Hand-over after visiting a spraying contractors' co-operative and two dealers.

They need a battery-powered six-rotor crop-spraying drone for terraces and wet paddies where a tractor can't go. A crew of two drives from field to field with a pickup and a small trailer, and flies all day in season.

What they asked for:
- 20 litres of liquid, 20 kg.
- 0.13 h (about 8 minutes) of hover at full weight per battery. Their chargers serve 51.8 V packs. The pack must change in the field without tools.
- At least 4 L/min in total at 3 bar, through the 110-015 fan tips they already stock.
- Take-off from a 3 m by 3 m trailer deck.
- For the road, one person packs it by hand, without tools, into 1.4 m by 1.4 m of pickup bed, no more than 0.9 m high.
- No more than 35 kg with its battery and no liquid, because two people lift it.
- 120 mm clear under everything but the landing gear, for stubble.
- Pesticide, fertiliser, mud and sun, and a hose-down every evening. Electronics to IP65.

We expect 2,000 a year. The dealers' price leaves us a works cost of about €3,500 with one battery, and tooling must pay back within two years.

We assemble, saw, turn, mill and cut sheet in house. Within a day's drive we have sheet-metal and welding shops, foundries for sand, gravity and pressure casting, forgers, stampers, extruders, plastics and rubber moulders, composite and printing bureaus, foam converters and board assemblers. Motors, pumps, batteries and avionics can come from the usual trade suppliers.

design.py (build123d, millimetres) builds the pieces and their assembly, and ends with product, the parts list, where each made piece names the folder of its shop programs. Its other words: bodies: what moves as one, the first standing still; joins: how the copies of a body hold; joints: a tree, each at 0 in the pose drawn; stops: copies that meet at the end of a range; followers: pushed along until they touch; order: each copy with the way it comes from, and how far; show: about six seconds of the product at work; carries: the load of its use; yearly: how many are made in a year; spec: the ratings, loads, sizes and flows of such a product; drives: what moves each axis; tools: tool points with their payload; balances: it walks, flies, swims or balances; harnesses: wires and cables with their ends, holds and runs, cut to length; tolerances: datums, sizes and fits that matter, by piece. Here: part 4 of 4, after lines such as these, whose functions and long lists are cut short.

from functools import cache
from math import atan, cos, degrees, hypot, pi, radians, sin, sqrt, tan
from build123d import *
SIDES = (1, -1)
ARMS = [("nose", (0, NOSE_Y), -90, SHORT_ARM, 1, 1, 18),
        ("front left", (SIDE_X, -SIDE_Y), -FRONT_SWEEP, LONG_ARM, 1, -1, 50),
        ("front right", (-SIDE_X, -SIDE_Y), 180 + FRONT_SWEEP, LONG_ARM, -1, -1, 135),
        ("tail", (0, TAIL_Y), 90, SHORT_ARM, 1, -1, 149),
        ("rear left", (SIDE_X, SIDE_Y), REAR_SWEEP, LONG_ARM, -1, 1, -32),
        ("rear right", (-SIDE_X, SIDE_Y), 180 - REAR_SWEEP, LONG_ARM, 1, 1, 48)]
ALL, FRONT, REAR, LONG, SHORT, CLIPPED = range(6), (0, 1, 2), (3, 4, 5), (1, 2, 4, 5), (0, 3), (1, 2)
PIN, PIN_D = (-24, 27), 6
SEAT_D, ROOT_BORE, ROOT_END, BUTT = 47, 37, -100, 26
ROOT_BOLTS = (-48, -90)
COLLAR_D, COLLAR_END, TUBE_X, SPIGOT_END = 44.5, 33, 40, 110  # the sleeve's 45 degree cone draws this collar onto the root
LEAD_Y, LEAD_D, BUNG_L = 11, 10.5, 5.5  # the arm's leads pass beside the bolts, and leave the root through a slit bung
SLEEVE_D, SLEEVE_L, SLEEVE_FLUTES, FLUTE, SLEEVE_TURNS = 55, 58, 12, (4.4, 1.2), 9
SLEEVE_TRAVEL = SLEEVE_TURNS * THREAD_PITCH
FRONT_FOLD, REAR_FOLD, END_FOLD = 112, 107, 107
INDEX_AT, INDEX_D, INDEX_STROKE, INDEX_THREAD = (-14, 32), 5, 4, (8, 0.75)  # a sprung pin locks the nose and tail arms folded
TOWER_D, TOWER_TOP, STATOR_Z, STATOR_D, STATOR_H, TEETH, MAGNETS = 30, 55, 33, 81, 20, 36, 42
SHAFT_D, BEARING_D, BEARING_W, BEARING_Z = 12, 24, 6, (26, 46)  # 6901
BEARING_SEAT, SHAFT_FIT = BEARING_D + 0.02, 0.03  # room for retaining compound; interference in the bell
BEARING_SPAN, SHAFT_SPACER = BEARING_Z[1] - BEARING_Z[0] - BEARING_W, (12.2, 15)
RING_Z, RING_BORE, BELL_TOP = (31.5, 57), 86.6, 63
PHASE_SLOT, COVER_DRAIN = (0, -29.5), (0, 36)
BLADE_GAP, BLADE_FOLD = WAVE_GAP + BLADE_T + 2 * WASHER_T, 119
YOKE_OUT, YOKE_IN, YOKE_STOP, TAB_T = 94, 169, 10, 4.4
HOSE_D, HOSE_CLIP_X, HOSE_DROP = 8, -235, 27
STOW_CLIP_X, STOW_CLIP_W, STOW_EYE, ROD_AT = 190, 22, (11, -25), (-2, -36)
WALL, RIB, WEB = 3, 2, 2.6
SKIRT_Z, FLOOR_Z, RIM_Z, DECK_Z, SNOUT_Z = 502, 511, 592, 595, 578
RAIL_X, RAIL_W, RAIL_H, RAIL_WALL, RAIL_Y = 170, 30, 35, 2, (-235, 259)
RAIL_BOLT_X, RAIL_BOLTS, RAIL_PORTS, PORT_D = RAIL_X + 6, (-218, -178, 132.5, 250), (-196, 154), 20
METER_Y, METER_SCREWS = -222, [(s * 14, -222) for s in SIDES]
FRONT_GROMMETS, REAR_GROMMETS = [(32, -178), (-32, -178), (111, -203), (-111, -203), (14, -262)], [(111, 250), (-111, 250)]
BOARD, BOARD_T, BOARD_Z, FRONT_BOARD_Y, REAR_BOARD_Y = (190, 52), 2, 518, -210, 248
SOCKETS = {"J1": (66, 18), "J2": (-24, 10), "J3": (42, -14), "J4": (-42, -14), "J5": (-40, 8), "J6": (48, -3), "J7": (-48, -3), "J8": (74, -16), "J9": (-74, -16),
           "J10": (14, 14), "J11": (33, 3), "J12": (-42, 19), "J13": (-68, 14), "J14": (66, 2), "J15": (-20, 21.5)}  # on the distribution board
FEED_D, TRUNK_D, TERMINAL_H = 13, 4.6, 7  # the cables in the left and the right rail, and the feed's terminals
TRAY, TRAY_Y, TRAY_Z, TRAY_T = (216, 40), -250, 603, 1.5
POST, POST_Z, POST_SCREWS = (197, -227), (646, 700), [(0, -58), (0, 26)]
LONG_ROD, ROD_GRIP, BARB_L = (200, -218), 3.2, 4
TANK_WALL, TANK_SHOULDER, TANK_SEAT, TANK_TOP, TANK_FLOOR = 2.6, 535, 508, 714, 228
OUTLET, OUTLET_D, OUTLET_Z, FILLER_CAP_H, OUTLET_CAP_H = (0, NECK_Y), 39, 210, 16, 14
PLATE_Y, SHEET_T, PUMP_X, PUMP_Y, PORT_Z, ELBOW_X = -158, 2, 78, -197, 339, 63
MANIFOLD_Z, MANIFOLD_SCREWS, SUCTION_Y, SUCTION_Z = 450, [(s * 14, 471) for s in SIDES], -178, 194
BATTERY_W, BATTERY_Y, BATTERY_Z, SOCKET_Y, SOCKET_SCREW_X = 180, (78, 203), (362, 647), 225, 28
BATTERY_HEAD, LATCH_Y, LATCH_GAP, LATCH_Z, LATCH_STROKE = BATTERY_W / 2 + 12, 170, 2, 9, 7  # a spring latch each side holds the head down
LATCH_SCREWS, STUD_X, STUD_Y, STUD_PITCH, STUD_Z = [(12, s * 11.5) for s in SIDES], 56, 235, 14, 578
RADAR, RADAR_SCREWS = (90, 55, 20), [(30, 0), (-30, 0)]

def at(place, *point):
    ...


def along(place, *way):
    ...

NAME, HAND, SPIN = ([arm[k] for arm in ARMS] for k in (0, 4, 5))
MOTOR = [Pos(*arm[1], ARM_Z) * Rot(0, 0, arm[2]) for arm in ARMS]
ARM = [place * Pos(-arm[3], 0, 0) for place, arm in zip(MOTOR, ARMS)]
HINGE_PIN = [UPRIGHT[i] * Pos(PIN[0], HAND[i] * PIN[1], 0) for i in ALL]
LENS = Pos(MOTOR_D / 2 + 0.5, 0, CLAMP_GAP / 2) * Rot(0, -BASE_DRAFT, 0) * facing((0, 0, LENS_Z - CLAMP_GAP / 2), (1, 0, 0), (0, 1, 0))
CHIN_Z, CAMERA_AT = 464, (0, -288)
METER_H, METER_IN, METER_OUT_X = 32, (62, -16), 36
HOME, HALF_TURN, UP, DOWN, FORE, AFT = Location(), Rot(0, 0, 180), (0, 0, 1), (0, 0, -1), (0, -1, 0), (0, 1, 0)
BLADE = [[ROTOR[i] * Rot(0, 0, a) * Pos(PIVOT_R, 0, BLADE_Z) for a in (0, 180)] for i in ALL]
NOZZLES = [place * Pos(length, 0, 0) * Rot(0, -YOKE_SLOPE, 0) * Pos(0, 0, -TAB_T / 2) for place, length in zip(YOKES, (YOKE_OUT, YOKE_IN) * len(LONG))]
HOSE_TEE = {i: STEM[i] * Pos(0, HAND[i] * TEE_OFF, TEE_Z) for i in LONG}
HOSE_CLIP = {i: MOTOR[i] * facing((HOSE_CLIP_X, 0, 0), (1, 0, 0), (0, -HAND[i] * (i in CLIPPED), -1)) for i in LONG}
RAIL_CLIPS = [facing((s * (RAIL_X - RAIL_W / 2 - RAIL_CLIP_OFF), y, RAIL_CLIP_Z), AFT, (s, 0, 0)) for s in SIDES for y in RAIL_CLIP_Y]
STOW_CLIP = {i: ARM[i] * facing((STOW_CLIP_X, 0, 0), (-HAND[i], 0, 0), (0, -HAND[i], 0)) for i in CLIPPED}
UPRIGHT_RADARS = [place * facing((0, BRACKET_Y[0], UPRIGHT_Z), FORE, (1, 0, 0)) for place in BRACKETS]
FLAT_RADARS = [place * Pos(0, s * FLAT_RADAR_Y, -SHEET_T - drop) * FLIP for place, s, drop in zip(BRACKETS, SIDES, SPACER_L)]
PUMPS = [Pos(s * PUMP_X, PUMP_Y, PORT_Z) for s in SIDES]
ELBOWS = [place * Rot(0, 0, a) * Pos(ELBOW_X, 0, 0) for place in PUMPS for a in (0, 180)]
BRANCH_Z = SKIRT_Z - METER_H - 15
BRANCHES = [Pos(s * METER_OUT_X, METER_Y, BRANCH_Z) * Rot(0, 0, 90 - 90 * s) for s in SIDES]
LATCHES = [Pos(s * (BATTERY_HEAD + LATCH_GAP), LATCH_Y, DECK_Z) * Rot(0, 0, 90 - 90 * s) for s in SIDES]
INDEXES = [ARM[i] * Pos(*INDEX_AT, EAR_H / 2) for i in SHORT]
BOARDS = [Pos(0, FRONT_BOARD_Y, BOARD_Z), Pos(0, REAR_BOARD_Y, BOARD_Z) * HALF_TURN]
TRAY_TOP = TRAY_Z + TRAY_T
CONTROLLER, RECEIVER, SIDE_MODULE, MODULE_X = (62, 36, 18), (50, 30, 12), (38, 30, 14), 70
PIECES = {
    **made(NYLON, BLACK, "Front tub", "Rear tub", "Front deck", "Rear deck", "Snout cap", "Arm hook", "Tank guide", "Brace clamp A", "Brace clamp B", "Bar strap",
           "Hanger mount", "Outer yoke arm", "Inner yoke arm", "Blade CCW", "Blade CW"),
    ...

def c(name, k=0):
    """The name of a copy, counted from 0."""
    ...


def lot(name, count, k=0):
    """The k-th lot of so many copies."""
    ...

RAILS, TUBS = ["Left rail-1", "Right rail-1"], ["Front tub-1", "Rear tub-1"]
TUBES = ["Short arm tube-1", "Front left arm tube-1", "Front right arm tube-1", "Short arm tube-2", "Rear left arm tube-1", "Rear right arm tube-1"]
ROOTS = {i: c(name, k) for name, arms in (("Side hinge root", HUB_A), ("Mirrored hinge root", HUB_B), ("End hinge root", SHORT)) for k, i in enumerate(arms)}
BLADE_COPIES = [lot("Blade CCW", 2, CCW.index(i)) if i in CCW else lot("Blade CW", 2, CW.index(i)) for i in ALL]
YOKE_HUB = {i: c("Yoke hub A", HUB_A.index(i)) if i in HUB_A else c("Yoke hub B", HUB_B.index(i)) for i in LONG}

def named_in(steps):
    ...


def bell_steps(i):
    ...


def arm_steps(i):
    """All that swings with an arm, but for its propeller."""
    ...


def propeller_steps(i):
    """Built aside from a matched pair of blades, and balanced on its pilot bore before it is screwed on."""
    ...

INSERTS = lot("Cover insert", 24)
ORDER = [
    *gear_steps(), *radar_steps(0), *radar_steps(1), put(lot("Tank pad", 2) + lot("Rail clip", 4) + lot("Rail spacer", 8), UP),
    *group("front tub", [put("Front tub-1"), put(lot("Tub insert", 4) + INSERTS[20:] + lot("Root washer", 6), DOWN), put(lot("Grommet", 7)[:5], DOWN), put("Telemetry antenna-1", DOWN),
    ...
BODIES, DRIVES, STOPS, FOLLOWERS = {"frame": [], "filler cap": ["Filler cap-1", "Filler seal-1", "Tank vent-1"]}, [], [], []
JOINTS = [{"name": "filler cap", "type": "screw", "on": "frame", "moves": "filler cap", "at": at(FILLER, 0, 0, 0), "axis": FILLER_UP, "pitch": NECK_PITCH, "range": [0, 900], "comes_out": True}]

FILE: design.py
JOINS = [["Nose trim-1", "Canopy-1", "glue"], ["Telemetry antenna-1", "Front tub-1", "snap"], ["Tank vent-1", "Filler cap-1", "snap"], ["Battery-1", "Rear deck-1", "rests"],
         ["Filler seal-1", "Filler cap-1", "press"],
         *[[c("Root washer", k), TUBS[k // 6], "glue"] for k in range(12)], *[[c("Drain valve", k), TUBS[k // 4], "snap"] for k in range(6)],
         ["Radio receiver-1", "Flight controller-1", "glue"],  # all four modules sit on foam tape
         *[[unit, "Avionics tray-1", "glue"] for unit in ("Flight controller-1", "Power module-1", "Satellite receiver-1")],
         *[[insert, "Front deck-1" if k < 12 else "Rear deck-1" if k < 20 else "Front tub-1", "press"]
           for k, insert in enumerate(INSERTS + lot("Tub insert", 4))]]  # knurled, and melted in
for k in range(4):
    JOINS += [[c("Skid cap", k), c("Skid", k % 2), "press"], [c("Skid tee", k), c("Skid", k % 2), "glue"], [c("Skid tee", k), c("Leg", k), "clamp"],
              [c("Leg socket", k), c("Leg", k), "glue"], [c("Brace clamp A", k), c("Leg", k), "clamp"],
              [c("Pump elbow", k), c("Pump", k // 2), "press"],  # a push-in collet and O-ring
              [c("Rail clip", k), RAILS[k // 2], "glue"], [c("Rivet nut", k), RAILS[k // 2], "crimp"], [c("Rivet nut", k + 4), RAILS[k // 2], "crimp"],
              [c("Hose clip", k), TUBES[LONG[k]], "clamp"], [c("Hanger stem", k), c("Hanger mount", k), "glue"], [c("Hanger stem", k), YOKE_HUB[LONG[k]], "glue"],
              [c("Tee clip", k), YOKE_HUB[LONG[k]], "clamp"], [c("Tee clip", k), c("Hose tee", k), "clamp"]]
for k, side in enumerate(("left", "right")):
    JOINS += [[c("Tank pad", k), RAILS[k], "glue"], ["Tank-1", c("Tank pad", k), "rests"], [c("Feed grommet", k), TUBS[k], "press"], [c("Trunk grommet", k), TUBS[k], "press"],
              [c("Hose branch", k), "Flow meter-1", "press"], [c("Hose branch", k), "Bleed tee-1", "press"],  # a push-in collet and O-ring
              [c("Stowage clip", k), TUBES[CLIPPED[k]], "clamp"], [c("Radio antenna", k), c("Stowage clip", k), "snap"], [c("Hook button", k), c("Arm hook", k), "glue"]]
    BODIES[f"{side} pump"] = [c("Pump rotor", k)]
    JOINTS.append({"name": f"{side} pump", "type": "hinge", "on": "frame", "moves": f"{side} pump", "at": at(PUMPS[k], 0, 0, 50), "axis": UP})
    DRIVES.append({"joint": f"{side} pump", "by": [c("Pump", k), c("Pump rotor", k)], "rated": 0.13, "peak": 0.3, "speed": 3500 * 6})
    catch = f"{NAME[SHORT[k]]} catch"
    BODIES.update({f"{side} latch": [c("Latch bolt", k)], catch: [c("Index pin", k)]})
    JOINTS += [{"name": f"{side} latch", "type": "slide", "on": "frame", "moves": f"{side} latch", "at": at(LATCHES[k], 4, 0, LATCH_Z), "axis": (SIDES[k], 0, 0),
                "range": [0, LATCH_STROKE], "holds_by": [c("Battery latch", k), c("Latch bolt", k)]},
               {"name": catch, "type": "slide", "on": "frame", "moves": catch, "at": at(INDEXES[k], 0, 0, 0), "axis": DOWN, "range": [-1, INDEX_STROKE]}]
    FOLLOWERS.append({"joint": catch, "between": [c("Index pin", k), c("Arm knuckle", SHORT[k])], "toward": 1})

FOLD = [END_FOLD, FRONT_FOLD, FRONT_FOLD, END_FOLD, REAR_FOLD, REAR_FOLD]
STOWED_ROTOR = [90, 15, 15, 90, 55, 55]  # the hub's angle to the arm, away from the fold, when the blades are laid side by side


def ready_to_fold(i):
    """The sleeve run back and the blades laid together."""
    turn = (ARMS[i][2] - HAND[i] * STOWED_ROTOR[i] - ARMS[i][6] + 180) % 360 - 180
    return {f"{NAME[i]} sleeve.turn": 360 * SLEEVE_TURNS, f"{NAME[i]} sleeve.slide": SLEEVE_TRAVEL, f"{NAME[i]} rotor": SPIN[i] * turn,
            f"{NAME[i]} blade 1": -HAND[i] * 90, f"{NAME[i]} blade 2": HAND[i] * 90}


def stowed(i):
    return {**ready_to_fold(i), f"{NAME[i]} fold": FOLD[i]}


for i, name in enumerate(NAME):
    spinning = named_in(bell_steps(i) + propeller_steps(i)) + lot("Bearing inner ring", 2, i) + [c("Shaft spacer", i), c("Shaft screw with thread lock", i)]
    BODIES[f"{name} sleeve"] = [c("Lock sleeve", i), c("Sleeve O ring", i)]
    BODIES[f"{name} arm"] = [n for n in named_in(arm_steps(i)) if n not in spinning + BODIES[f"{name} sleeve"]]
    BODIES[f"{name} rotor"] = [n for n in spinning if n not in BLADE_COPIES[i]]
    first = {0: [1, 4], 3: [2, 5], 4: [1], 5: [2]}.get(i, [])  # the arms that fold before this one
    JOINTS += [{"name": f"{name} fold", "type": "hinge", "on": "frame", "moves": f"{name} arm", "at": at(HINGE_PIN[i], 0, 0, 0), "axis": along(HINGE_PIN[i], 0, 0, HAND[i]),
                "range": [0, FOLD[i]], "after": {joint: value for pose in [*map(stowed, first), ready_to_fold(i)] for joint, value in pose.items()},
                "holds_by": [c("Lock sleeve", i), ROOTS[i]]},
               {"name": f"{name} sleeve", "type": "turn-slide", "on": f"{name} arm", "moves": f"{name} sleeve", "at": at(ARM[i], COLLAR_END, 0, 0), "axis": along(ARM[i], 1, 0, 0),
                "range": {"slide": [0, SLEEVE_TRAVEL]}, "holds_by": [c("Sleeve O ring", i), TUBES[i]]},  # captive on the arm; the root's thread leads it through its travel
               {"name": f"{name} rotor", "type": "hinge", "on": f"{name} arm", "moves": f"{name} rotor", "at": at(MOTOR[i], 0, 0, STATOR_Z), "axis": (0, 0, SPIN[i])}]
    DRIVES.append({"joint": f"{name} rotor", "by": [c("Motor stator", i), c("Magnet rotor", i)], "rated": 3.8, "peak": 7, "speed": 4000 * 6})
    STOPS += [{"joint": f"{name} fold", "at": 0, "between": [c("Arm knuckle", i), ROOTS[i]]},
              *[{"joint": f"{name} sleeve.slide", "at": end, "between": [c("Lock sleeve", i), c(stop, i)]} for end, stop in ((0, "Arm knuckle"), (SLEEVE_TRAVEL, "Tube screw"))]]
    JOINS += [[TUBES[i], c("Arm knuckle", i), "glue"], [c("Motor base", i), TUBES[i], "clamp"], [c("Motor stator", i), c("Motor base", i), "glue"],
              [c("Motor controller", i), c("Motor cover", i), "glue"], [c("Lamp board", i), c("Motor base", i), "glue"],
              [c("Lead bung", i), ROOTS[i], "press"], [c("Magnet rotor", i), c("Motor bell", i), "glue"], [c("Motor shaft", i), c("Motor bell", i), "press"]]
    for k, blade in enumerate(BLADE_COPIES[i]):
        BODIES[f"{name} blade {k + 1}"] = [blade]
        JOINTS.append({"name": f"{name} blade {k + 1}", "type": "hinge", "on": f"{name} rotor", "moves": f"{name} blade {k + 1}", "at": at(BLADE[i][k], 0, 0, 0), "axis": UP,
                       "range": [-BLADE_FOLD, BLADE_FOLD], "holds_by": [c("Friction washer", 4 * i + 2 * k + 1), blade]})
        JOINS += [[c("Hinge bush", 2 * i + k), c("Arm knuckle", i), "press"], [c("Bearing outer ring", 2 * i + k), c("Motor base", i), "glue"],
                  [c("Root spacer", 2 * i + k), ROOTS[i], "glue"]]  # with retaining compound

# ================================================================ wiring and hoses
# VBAT, 51.8 V; 135 A in hover, 165 A at the drives' rating, 405 A at their peak, which the flight controller holds to 300 A: battery (switch, 400 A fuse and protection inside) - 300 A blade socket -
#   6 AWG on ring lugs (84 A, 205 A peak) to the rear board, and through the left rail to the front board. The battery reports its current on the rear bus.
#   Each board: three XT90 fused at 80 A (10 AWG, 27 A, 68 A peak) to the motor controllers, which drive the three phases (12 AWG, 32 A rms) and the 12 V lamps;
#   three XT30 fused at 5 A for pumps and power module (on the rear board these are spare, and stopped with silicone).
# +12V, 0.4 A: each board's converter, to two radars.   +5V, 1.5 A: power module to the flight controller, and from it to the flow meter, the receivers and, through the radio, the camera.
# Throttles, radar bus and battery voltage reach the flight controller on one trunk from each board, the rear one screened, through the right rail.
#   Their ground meets each board's through 10 ohms, so that it carries no motor current.
# There is no stop button on the aircraft: the radio disarms the drives, and the battery's switch cuts them.
def lead(copy, point, out, by="lead", **more):
    return {"on": copy, "by": by, "at": point, "out": out, **more}


def socket(board, ref):
    return {"board": c("Distribution board", board), "ref": ref, "keyed": "labelled"}


def port(copy, x, z, by, depth=SIDE_MODULE[1]):
    """A socket in the rear face of a module on the tray."""
    return lead(copy, (x, TRAY_Y + depth / 2, TRAY_TOP + z), AFT, by, row=RIGHT, keyed="labelled")


def controller_port(column, row, pins):
    return port("Flight controller-1", 12 * column, 5 + 7.5 * row, f"JST GH {pins}", CONTROLLER[1])


def wires(a, b, nets, size="AWG28", amps=0.1):
    colours = {"GND": "black", "SGND": "black", "VBAT": "red", "ARM": "red", "AUX": "red", "+5V": "red", "+12V": "red", "CANL": "green", "CANH": "yellow"}
    return [[net, f"{a}.{k}", f"{b}.{k}", f"{size} {colours.get(net.rstrip('123'), 'white')}", amps] for k, net in enumerate(nets.split(), 1)]


def link(name, after, a, b, via=(), holds=None, nets=None, size="AWG28", amps=0.1, cable=None, cover=None):
    """A harness with two ends."""
    run = ["a", *via, "b"]
    carried = {"cables": [{**cable, "from": "a", "to": "b"}]} if cable else {"wires": wires("a", "b", nets, size, amps)}
    return {"name": name, "after": after, "ends": {"a": a, "b": b}, "holds": holds or {}, "runs": [{"via": run, "cover": cover} if cover else run], **carried}


def hose(name, a, b, via=(), holds=None, d=HOSE_D, **first_end):
    return link(name, "Pump screw-1", lead(*a, "fitting", **first_end), lead(*b, "fitting"), via, holds, cable={"kind": "clear PU hose " + {8: "8x5", 12: "12x9"}[d], "d": d, "colour": "white"})


def sided(s, points):
    return [p if isinstance(p, str) else (s * p[0], *p[1:]) for p in points]


RIGHT, COAX = (1, 0, 0), {"kind": "coax 1.13", "d": 1.2}
TRUNK, AVIONICS_IN = "VSENSE SGND PWM1 PWM2 PWM3 CANH CANL", "Radio receiver-1"
RADIO_Z = CONTROLLER[2] + RECEIVER[2] / 2
ARM_OUTLET = [1, 2, 3, 1, 3, 2]
# inside the body: the way from each root to its breakout, the breakout and its direction, and the way on to the plugs
ARM_WAYS = [([], (2, -252, 568), (-0.3, 0.9, 0.4), [(-20, -214, 586)]),
            *[([], (s * 104, -230, 566), (-s * 0.9, 0.1, 0.4), [(s * 58, -224, 584)]) for s in SIDES],
            ([], (-8, 256, 560), (0.3, -0.5, 0.8), [(10, 246, 578)]),
            *[(sided(s, [(138, 194, 558), (126, 222, 562)]), (s * 108, 256, 569), (-s * 0.85, 0.45, 0.25), [(s * 58, 262, 584)]) for s in SIDES]]


def arm_harness(i):
    board, k, (inward, fork, way, onward) = i // 3, ARM_OUTLET[i], ARM_WAYS[i]
    pins = {pin: at(MOTOR[i], -26, y, z) for pin, y, z in (("1", -2.8, 0), ("2", 2.8, 0), ("3", -1, 3.8), ("4", 1, 3.8))}
    ends = {"esc": lead(c("Motor controller", i), at(MOTOR[i], -26, 0, 0.5), along(MOTOR[i], -1, 0, 0), pins=pins),
            "power": {**socket(board, f"J{k + 1}"), "after": f"@{NAME[i]} arm", "fitted_in_place": True}, "throttle": {**socket(board, f"J{k + 4}"), "after": f"@{NAME[i]} arm"}}
    holds = {"bung": {"by": c("Lead bung", i), "at": at(ARM[i], ROOT_END + 2, HAND[i] * LEAD_Y, 0), "along": along(ARM[i], -1, 0, 0), "after": c("Lead bung", i)},
             "fork": {"at": fork, "along": way}}
    through_hinge = [at(ARM[i], x, HAND[i] * y, 0) for x, y in ((SPIGOT_END, 0), (PIN[0], 8), (sum(ROOT_BOLTS) / 2, LEAD_Y))]  # the slack for the fold lies in the tube
    runs = [{"via": ["esc", *through_hinge, "bung", *inward, "fork"], "cover": "braid"}, ["fork", *onward, "power"], {"via": ["fork", "throttle"], "cover": "twisted"}]
    harness = {"name": f"{NAME[i]} arm", "after": c("Motor cover screw", 4 * i), "ends": ends, "holds": holds, "runs": runs,
               "wires": wires("esc", "power", f"GND ARM{k}", "AWG10 silicone", 27) + [[f"PWM{k}", "esc.3", "throttle.1", "AWG26 white", 0.02], ["GND", "esc.4", "throttle.2", "AWG26 black", 0.02]]}
    if i in CLIPPED:
        ends["rod"] = lead(c("Radio antenna", i - 1), at(STOW_CLIP[i], ROD_AT[0], ROD_AT[1] + ROD_GRIP + BARB_L, 0), UP, "solder")  # soldered on outside the arm, then pushed home
        ends["radio"] = lead("Radio receiver-1", (HAND[i] * RECEIVER[0] / 2, TRAY_Y + 6, TRAY_TOP + RADIO_Z), (HAND[i], 0, 0), "SMA", after=AVIONICS_IN, fitted_in_place=True)
        runs += [["rod", *through_hinge, "bung"], ["fork", *sided(HAND[i], [(88, -216, 590), (80, -218, 622)]), "radio"]]
        harness["cables"] = [{**COAX, "from": "rod", "to": "radio"}]
    return harness


def motor_harnesses(i):
    esc, row, after = c("Motor controller", i), along(MOTOR[i], *RIGHT), c("Clamp screw", 4 * i)
    lamp = {"board": c("Lamp board", i), "ref": "J1", "out": along(MOTOR[i] * LENS, *DOWN)}
    return [link(f"{NAME[i]} phases", after, lead(c("Stator winding", i), at(MOTOR[i], *PHASE_SLOT, STATOR_Z - 2.2), DOWN, row=row, pitch=4.8),
                 lead(esc, at(MOTOR[i], 2, 18, -3.9), UP, "solder", row=row, pitch=5), [at(MOTOR[i], 0, -16, 4), at(MOTOR[i], 2, 6, 17)], nets="U V W", size="AWG12 silicone", amps=32),
            link(f"{NAME[i]} lamp", after, lamp, lead(esc, at(MOTOR[i], 23, 0, -1), UP, "solder", row=row, pitch=2), [at(MOTOR[i], 30, 0, 19), at(MOTOR[i], 17, 0, 17)], nets="GND +12V", amps=0.04)]


def arm_hoses(i):
    k, s, out = LONG.index(i), (1, -1)[LONG.index(i) % 2], along(ARM[i], *RIGHT)
    tee = c("Hose tee", k)
    holds = {"clip": {"by": c("Hose clip", k), "at": at(HOSE_CLIP[i], HOSE_DROP, 0, 0), "along": out}}
    if i in CLIPPED:
        holds["eye"] = {"by": c("Stowage clip", k), "at": at(STOW_CLIP[i], *STOW_EYE, 0), "along": out}
        via = sided(s, [(150, -246, 450), (280, -292, 486), "eye"])
    else:
        holds.update({name: {"by": c("Rail clip", n), "at": at(RAIL_CLIPS[n], 0, 0, 0), "along": AFT} for n, name in enumerate(("front clip", "rear clip"), 2 * (k % 2))})
        via = sided(s, [(122, -204, 462), (148, -160, 484), "front clip", "rear clip", (146, 140, 472), (182, 200, 458), (300, 248, 508)])
    branch = (c("Hose branch", k % 2), (s * (METER_OUT_X + 22), METER_Y + (-8 if i in CLIPPED else 8), BRANCHES[0].position.Z), (s, 0, 0))
    supply = hose(f"{NAME[i]} hose", branch, (tee, at(HOSE_TEE[i], 0, 0, 21), UP), [*via, "clip", at(MOTOR[i], -75, HAND[i] * 8, -34), at(MOTOR[i], 0, HAND[i] * 20, -80)], holds)
    return [supply] + [hose(f"{NAME[i]} {name} nozzle hose", (tee, at(HOSE_TEE[i], 18 * way, 0, 0), along(ARM[i], way, 0, 0)),
                          (c("Nozzle fitting", 2 * k + n), at(NOZZLES[2 * k + n], 0, 0, TAB_T + 13), UP), [at(NOZZLES[2 * k + n], -back, 0, rise)])
                     for n, (name, way, back, rise) in enumerate((("outer", 1, 22, 50), ("inner", -1, 34, 62)))]


def radar_cable(k, point, out, via, board, ref, holds=None):
    cores = [[net, str(n), str(n), colour, 0.2] for n, (net, colour) in enumerate((("+12V", "red"), ("GND", "black"), ("CANH", "yellow"), ("CANL", "green")), 1)]
    return link(f"radar {k + 1}", "Pump screw-1", lead(c("Radar", k), at((UPRIGHT_RADARS + FLAT_RADARS)[k], *point), out), {**socket(board, ref), "fitted_in_place": True}, via, holds,
                cable={"kind": "4x0.14 twisted pair cable", "d": 3.2, "cores": cores})


def pump_harness(k):
    s = SIDES[k]
    return {"name": f"pump {k + 1}", "after": AVIONICS_IN, "holds": {"fork": {"at": (s * 109, -205, 540), "along": UP}},
            "ends": {"pump": lead(c("Pump", k), at(PUMPS[k], s * 10, 12, 81), UP, row=RIGHT, pitch=2.4), "power": {**socket(0, f"J{8 + k}"), "fitted_in_place": True},
                     "speed": controller_port(s, 0, 2)},
            "runs": [{"via": ["pump", (s * 100, -188, 475), (*FRONT_GROMMETS[2 + k], FLOOR_Z), "fork"], "cover": "sleeve"}, ["fork", (s * 92, -216, 566), "power"],
                     {"via": ["fork", *sided(s, [(84, -200, 580), (24, -204, 600)]), "speed"], "cover": "twisted"}],
            "wires": wires("pump", "power", f"GND AUX{k + 1}", "AWG20 silicone", 1.2) + [["SPEED", "pump.3", "speed.1", "AWG28 white", 0.02], ["GND", "pump.4", "speed.2", "AWG28 black", 0.02]]}


def through_rail(s, inward=6, z=489):
    front, rear = RAIL_PORTS
    return sided(s, ["rear port", (RAIL_X - inward, rear - 26, z - 9), (RAIL_X - inward, rear - 60, z), (RAIL_X - inward, front + 76, z), (RAIL_X - inward, front + 26, z - 9), "front port"])


def rail_ports(s, grommet):
    return {f"{name} port": {"by": c(grommet, k), "at": (s * RAIL_X, RAIL_PORTS[k], FLOOR_Z - 2), "along": way} for k, (name, way) in enumerate((("front", UP), ("rear", DOWN)))}


def feed(name, board, s, via, holds=None):
    """Laid and bolted to its board in the open tub; the socket's end is bolted on through the rear hatch."""
    terminals = {pin: at(BOARDS[board], *SOCKETS[ref], BOARD_T + TERMINAL_H) for pin, ref in (("1", "J14"), ("2", "J1"))}
    middle = tuple((Vector(terminals["1"]) + Vector(terminals["2"])) / 2)
    studs = {pin: (s * STUD_X, STUD_Y + e * STUD_PITCH / 2, STUD_Z) for pin, e in zip("12", SIDES)}
    return link(name, "Board screw-1", lead("Battery socket-1", (s * STUD_X, STUD_Y, STUD_Z), (s, 0, 0), "ring M5", pins=studs, row=UP, after="Deck bolt-1"),
                lead(c("Distribution board", board), middle, along(BOARDS[board], *RIGHT), "ring M5", pins=terminals, row=UP),
                via, holds, nets="GND VBAT", size="AWG6 silicone", amps=84, cover="sleeve" if holds else None)


def sealed(k):
    """A thin lead that shares its grommet is fixed in it with silicone."""
    x, y = FRONT_GROMMETS[k]
    return {"seal": {"by": "glue", "on": c("Grommet", k), "at": (x, y - 3.4, FLOOR_Z + WALL / 2), "along": UP}}


def taped(s):
    return {"tape": {"by": "tape", "on": "Pump plate-1", "at": (s * 27, PLATE_Y - SHEET_T - 1.7, 385), "along": UP}}


HARNESSES = [
    *[harness for i in ALL for harness in (arm_harness(i), *motor_harnesses(i))],
    feed("rear feed", 1, -1, [(-100, 236, 555)]),
    feed("front feed", 0, 1, [(100, 212, 576), (122, 172, 564), (160, 156, 546), *through_rail(1), (160, -190, 544), (134, -183, 548), (104, -194, 536)], rail_ports(1, "Feed grommet")),
    link("battery data", "Deck bolt-1", lead("Battery socket-1", (0, SOCKET_Y, DECK_Z - 25), DOWN, row=RIGHT, pitch=1.3), socket(1, "J15"), nets="CANH CANL", cover="twisted"),
    link("front trunk", AVIONICS_IN, socket(0, "J13"), controller_port(-2, 0, 7), [(-60, -196, 575), (-30, -204, 604)], nets=TRUNK, cover="twisted"),
    link("rear trunk", "Board screw-1", socket(1, "J13"), {**controller_port(-2, 1, 7), "after": AVIONICS_IN},
         [(48, 214, 552), (-70, 213, 548), (-104, 200, 544), (-150, 162, 542), *through_rail(-1), (-160, -192, 545), (-120, -184, 566), (-40, -196, 610)], rail_ports(-1, "Trunk grommet"),
         cable={"kind": "8x0.08 screened twisted pair cable", "d": TRUNK_D,
                "cores": [[net, str(n), str(n), colour, 0.1] for n, (net, colour) in enumerate(zip(TRUNK.split(), "red black white grey blue yellow green".split()), 1)]}),
    link("module supply", AVIONICS_IN, socket(0, "J10"), port("Power module-1", MODULE_X + 8, 7, "XT30"), [(24, -192, 575), (70, -200, 604)], nets="GND AUX3", size="AWG20 silicone", amps=0.3),
    link("controller supply", AVIONICS_IN, port("Power module-1", MODULE_X - 10, 7, "JST GH 4"), controller_port(2, 0, 4), [(42, -214, 611)], nets="+5V +5V GND GND", size="AWG26", amps=0.75),
    link("satellite data", AVIONICS_IN, port("Satellite receiver-1", 11 - MODULE_X, 7, "JST GH 4"), controller_port(-1, 1, 4), [(-36, -210, 620)], nets="+5V GND TX RX", amps=0.2, cover="twisted"),
    link("radio data", AVIONICS_IN, port("Radio receiver-1", 2, RADIO_Z, "JST GH 4"), controller_port(2, 1, 4), [(13, -214, 624)], nets="+5V GND TX RX", amps=0.6, cover="twisted"),
    link("camera", AVIONICS_IN, lead("Camera-1", (*CAMERA_AT, CHIN_Z), UP, row=RIGHT, pitch=1.3), port("Radio receiver-1", -12, RADIO_Z, "JST GH 3"),
         [(*FRONT_GROMMETS[4], FLOOR_Z), (14, -244, 556), (-6, -204, 600), (-12, -208, 626)], nets="+5V GND VIDEO", amps=0.2, cover="sleeve"),
    link("flow meter", AVIONICS_IN, lead("Flow meter-1", (34, METER_Y + 13, 488), AFT, row=RIGHT, pitch=1.3), controller_port(1, 1, 4),
         ["seal", (28, -182, 565), (14, -202, 610)], sealed(0), nets="+5V GND FLOW1 FLOW2", cover="sleeve"),
    link("tank-empty switch", AVIONICS_IN, lead("Suction manifold-1", (-18, -184, MANIFOLD_Z + 30), UP, row=RIGHT, pitch=1.3), controller_port(0, 0, 2),
         [(*FRONT_GROMMETS[1], FLOOR_Z), (-24, -182, 565), (0, -204, 604)], nets="EMPTY GND", cover="twisted"),
    *[link(f"satellite antenna {k + 1}", AVIONICS_IN, lead(c("Satellite antenna", k), (s * POST[0], POST[1], POST_Z[0] - 8), DOWN),
           {**port("Satellite receiver-1", -MODULE_X - 11 * k, 7, "SMA"), "fitted_in_place": True},
           sided(s, [(*POST, RIM_Z), (187, -221, 588.5), (165, -222, 582), (118, -220, 582)]) + [(-50 - 44 * k, -198, 604)], cable=COAX) for k, s in enumerate(SIDES)],
    link("telemetry antenna", AVIONICS_IN, lead("Telemetry antenna-1", (*LONG_ROD, FLOOR_Z + BARB_L), UP), {**port("Radio receiver-1", 16, RADIO_Z, "SMA"), "fitted_in_place": True},
         [(199, -217, 570), (188, -217, 588.5), (150, -188, 582), (105, -188, 582), (36, -194, 622)], cable=COAX),
    *map(pump_harness, (0, 1)),
    radar_cable(0, (10, 23, 0), AFT, [(12, -190, 275), "tape", (*FRONT_GROMMETS[0], FLOOR_Z), (46, -180, 556)], 0, "J11", taped(1)),
    radar_cable(2, (-22, RADAR[1] / 2, 8), FORE, [(-22, -204, 196), (-20, -206, 226), (-14, -176, 300), "tape", (*FRONT_GROMMETS[1], FLOOR_Z), (-28, -186, 556)], 0, "J12", taped(-1)),
    radar_cable(1, (-10, 23, 0), FORE, [(12, 190, 280), (16, 212, 350), (52, 220, 455), (*REAR_GROMMETS[0], FLOOR_Z), (80, 238, 556)], 1, "J12"),
    radar_cable(3, (14, 22, 0), UP, [(-14, 186, 240), (-16, 212, 350), (-52, 220, 455), (*REAR_GROMMETS[1], FLOOR_Z), (-76, 246, 556)], 1, "J11"),
    hose("suction hose", ("Outlet elbow-1", (0, OUTLET[1] - 26, SUCTION_Z), FORE), ("Suction manifold-1", (0, SUCTION_Y, MANIFOLD_Z), DOWN),
         [(0, -131, 230), (0, -168, 312)], d=12, after="Guide screw-1"),  # it rises in the channel of the tank
    hose("bleed hose", ("Bleed tee-1", (0, METER_Y, BRANCH_Z - 21), DOWN), ("Bleed valve-1", (0, SUCTION_Y, SUCTION_Z + 31), UP)),
    *[hose(f"pump {k + 1} inlet hose", ("Suction manifold-1", (s * (PUMP_X - ELBOW_X), PUMP_Y, MANIFOLD_Z), DOWN), (c("Pump elbow", 1 + k), at(ELBOWS[1 + k], 0, 0, 22), UP)) for k, s in enumerate(SIDES)],
    *[hose(f"pump {k + 1} outlet hose", (c("Pump elbow", 3 * k), at(ELBOWS[3 * k], 0, 0, 22), UP), ("Flow meter-1", (s * METER_IN[0], METER_Y, SKIRT_Z + METER_IN[1]), (s, 0, 0)),
           [(s * 136, -212, 455)]) for k, s in enumerate(SIDES)],
    *[harness for i in LONG for harness in arm_hoses(i)],
]

# the free lengths of each harness, stretch by stretch
CUT_LENGTHS = {"nose arm": [505, 54, 95, 90], "front arm": [800, 56, 95, 80, 335, 125], "tail arm": [505, 27, 67, 70], "rear arm": [800, 115, 100, 85], "phases": [90], "lamp": [60],
               "rear feed": [86], "front feed": [185, 400, 135], "battery data": [60], "front trunk": [125], "rear trunk": [310, 400, 225], "module supply": [130], "controller supply": [55], "satellite data": [75],
               "radio data": [50], "camera": [230], "flow meter": [44, 140], "switch": [175], "antenna 1": [350], "antenna 2": [210], "telemetry antenna": [300],
               "pump 1": [135, 75, 150], "pump 2": [135, 75, 150], "radar 1": [170, 245], "radar 2": [465], "radar 3": [270, 220], "radar 4": [515],
               "bleed hose": [225], "suction hose": [304], "inlet hose": [90], "outlet hose": [190], "front hose": [412, 259, 335], "rear hose": [205, 132, 740, 335],
               "outer nozzle hose": [111], "inner nozzle hose": [200]}
for harness in HARNESSES:
    lengths = iter(next(cut for name, cut in CUT_LENGTHS.items() if harness["name"].replace("left ", "").replace("right ", "").endswith(name)))
    for run in harness["runs"]:
        via = run["via"] if isinstance(run, dict) else run
        via[:-1] = [word for stop in via[:-1] for word in ([stop, next(lengths)] if isinstance(stop, str) else [stop])]

RUNNING = dict.fromkeys([f"{name} rotor" for name in NAME] + ["left pump", "right pump"], 720)
UNLOCKING = {joint: RUNNING.get(joint, 0) + value for i in ALL for joint, value in ready_to_fold(i).items()}
PACKING = [UNLOCKING, *[{f"{NAME[i]} fold": FOLD[i] for i in arms} for arms in (CLIPPED, (0, 3, 4, 5))]]
product = {
    "name": "Agricultural spraying hexacopter drone, 20 L",
    "yearly": 2000,
    "pieces": PIECES, "bodies": BODIES, "joins": JOINS, "joints": JOINTS, "stops": STOPS, "followers": FOLLOWERS, "drives": DRIVES, "order": ORDER,
    "harnesses": HARNESSES, "balances": True,  # it flies
    "tolerances": {"Motor shaft": {"features": [{"at": ((SHAFT_D + SHAFT_FIT) / 2, 0, BELL_TOP - 5), "size": "js6"}, {"at": (SHAFT_D / 2, 0, BEARING_Z[1]), "size": "js6"}]},
                   **{name: {"datums": [(r, 0, 0)], "features": [{"at": (r, 0, BEARING_SPAN), "place": 0.02}]} for name, r in (("Bearing spacer", 11), ("Shaft spacer", 7))}},
    "tools": [{"on": "Tank-1", "at": (0, -40, TANK_FLOOR + TANK_WALL), "payload_kg": 20}],
    "carries": [{"on": ["Tank-1"], "newtons": 200}],
    "show": [{"light": True, "seconds": 0.5}, {"move": RUNNING, "seconds": 2.2, "steady": True}, *[{"move": pose, "seconds": 1.1} for pose in PACKING]],
    "spec": {"grams": 30400,
             "volts": 51.8, "watts": 6800, "run_hours": 0.13, "use": "outdoor, wet", "rpm": 2800,
             "ip": 65,  # of the bays behind the bulkheads and of the potted controllers; hinges and motors are open, and drain
             "flows": [{"of": "water", "bar": 3, "in": at(NOZZLES[0], 0, 0, TAB_T + 11), "out": at(NOZZLES[0], 0, 0, -75), "bore": 1.5}],  # one of eight nozzles; the hoses are harnesses
             "loads": [{"on": c("Propeller hub", i), "newtons": 180, "way": UP} for i in (0, 1, 4)]},
}
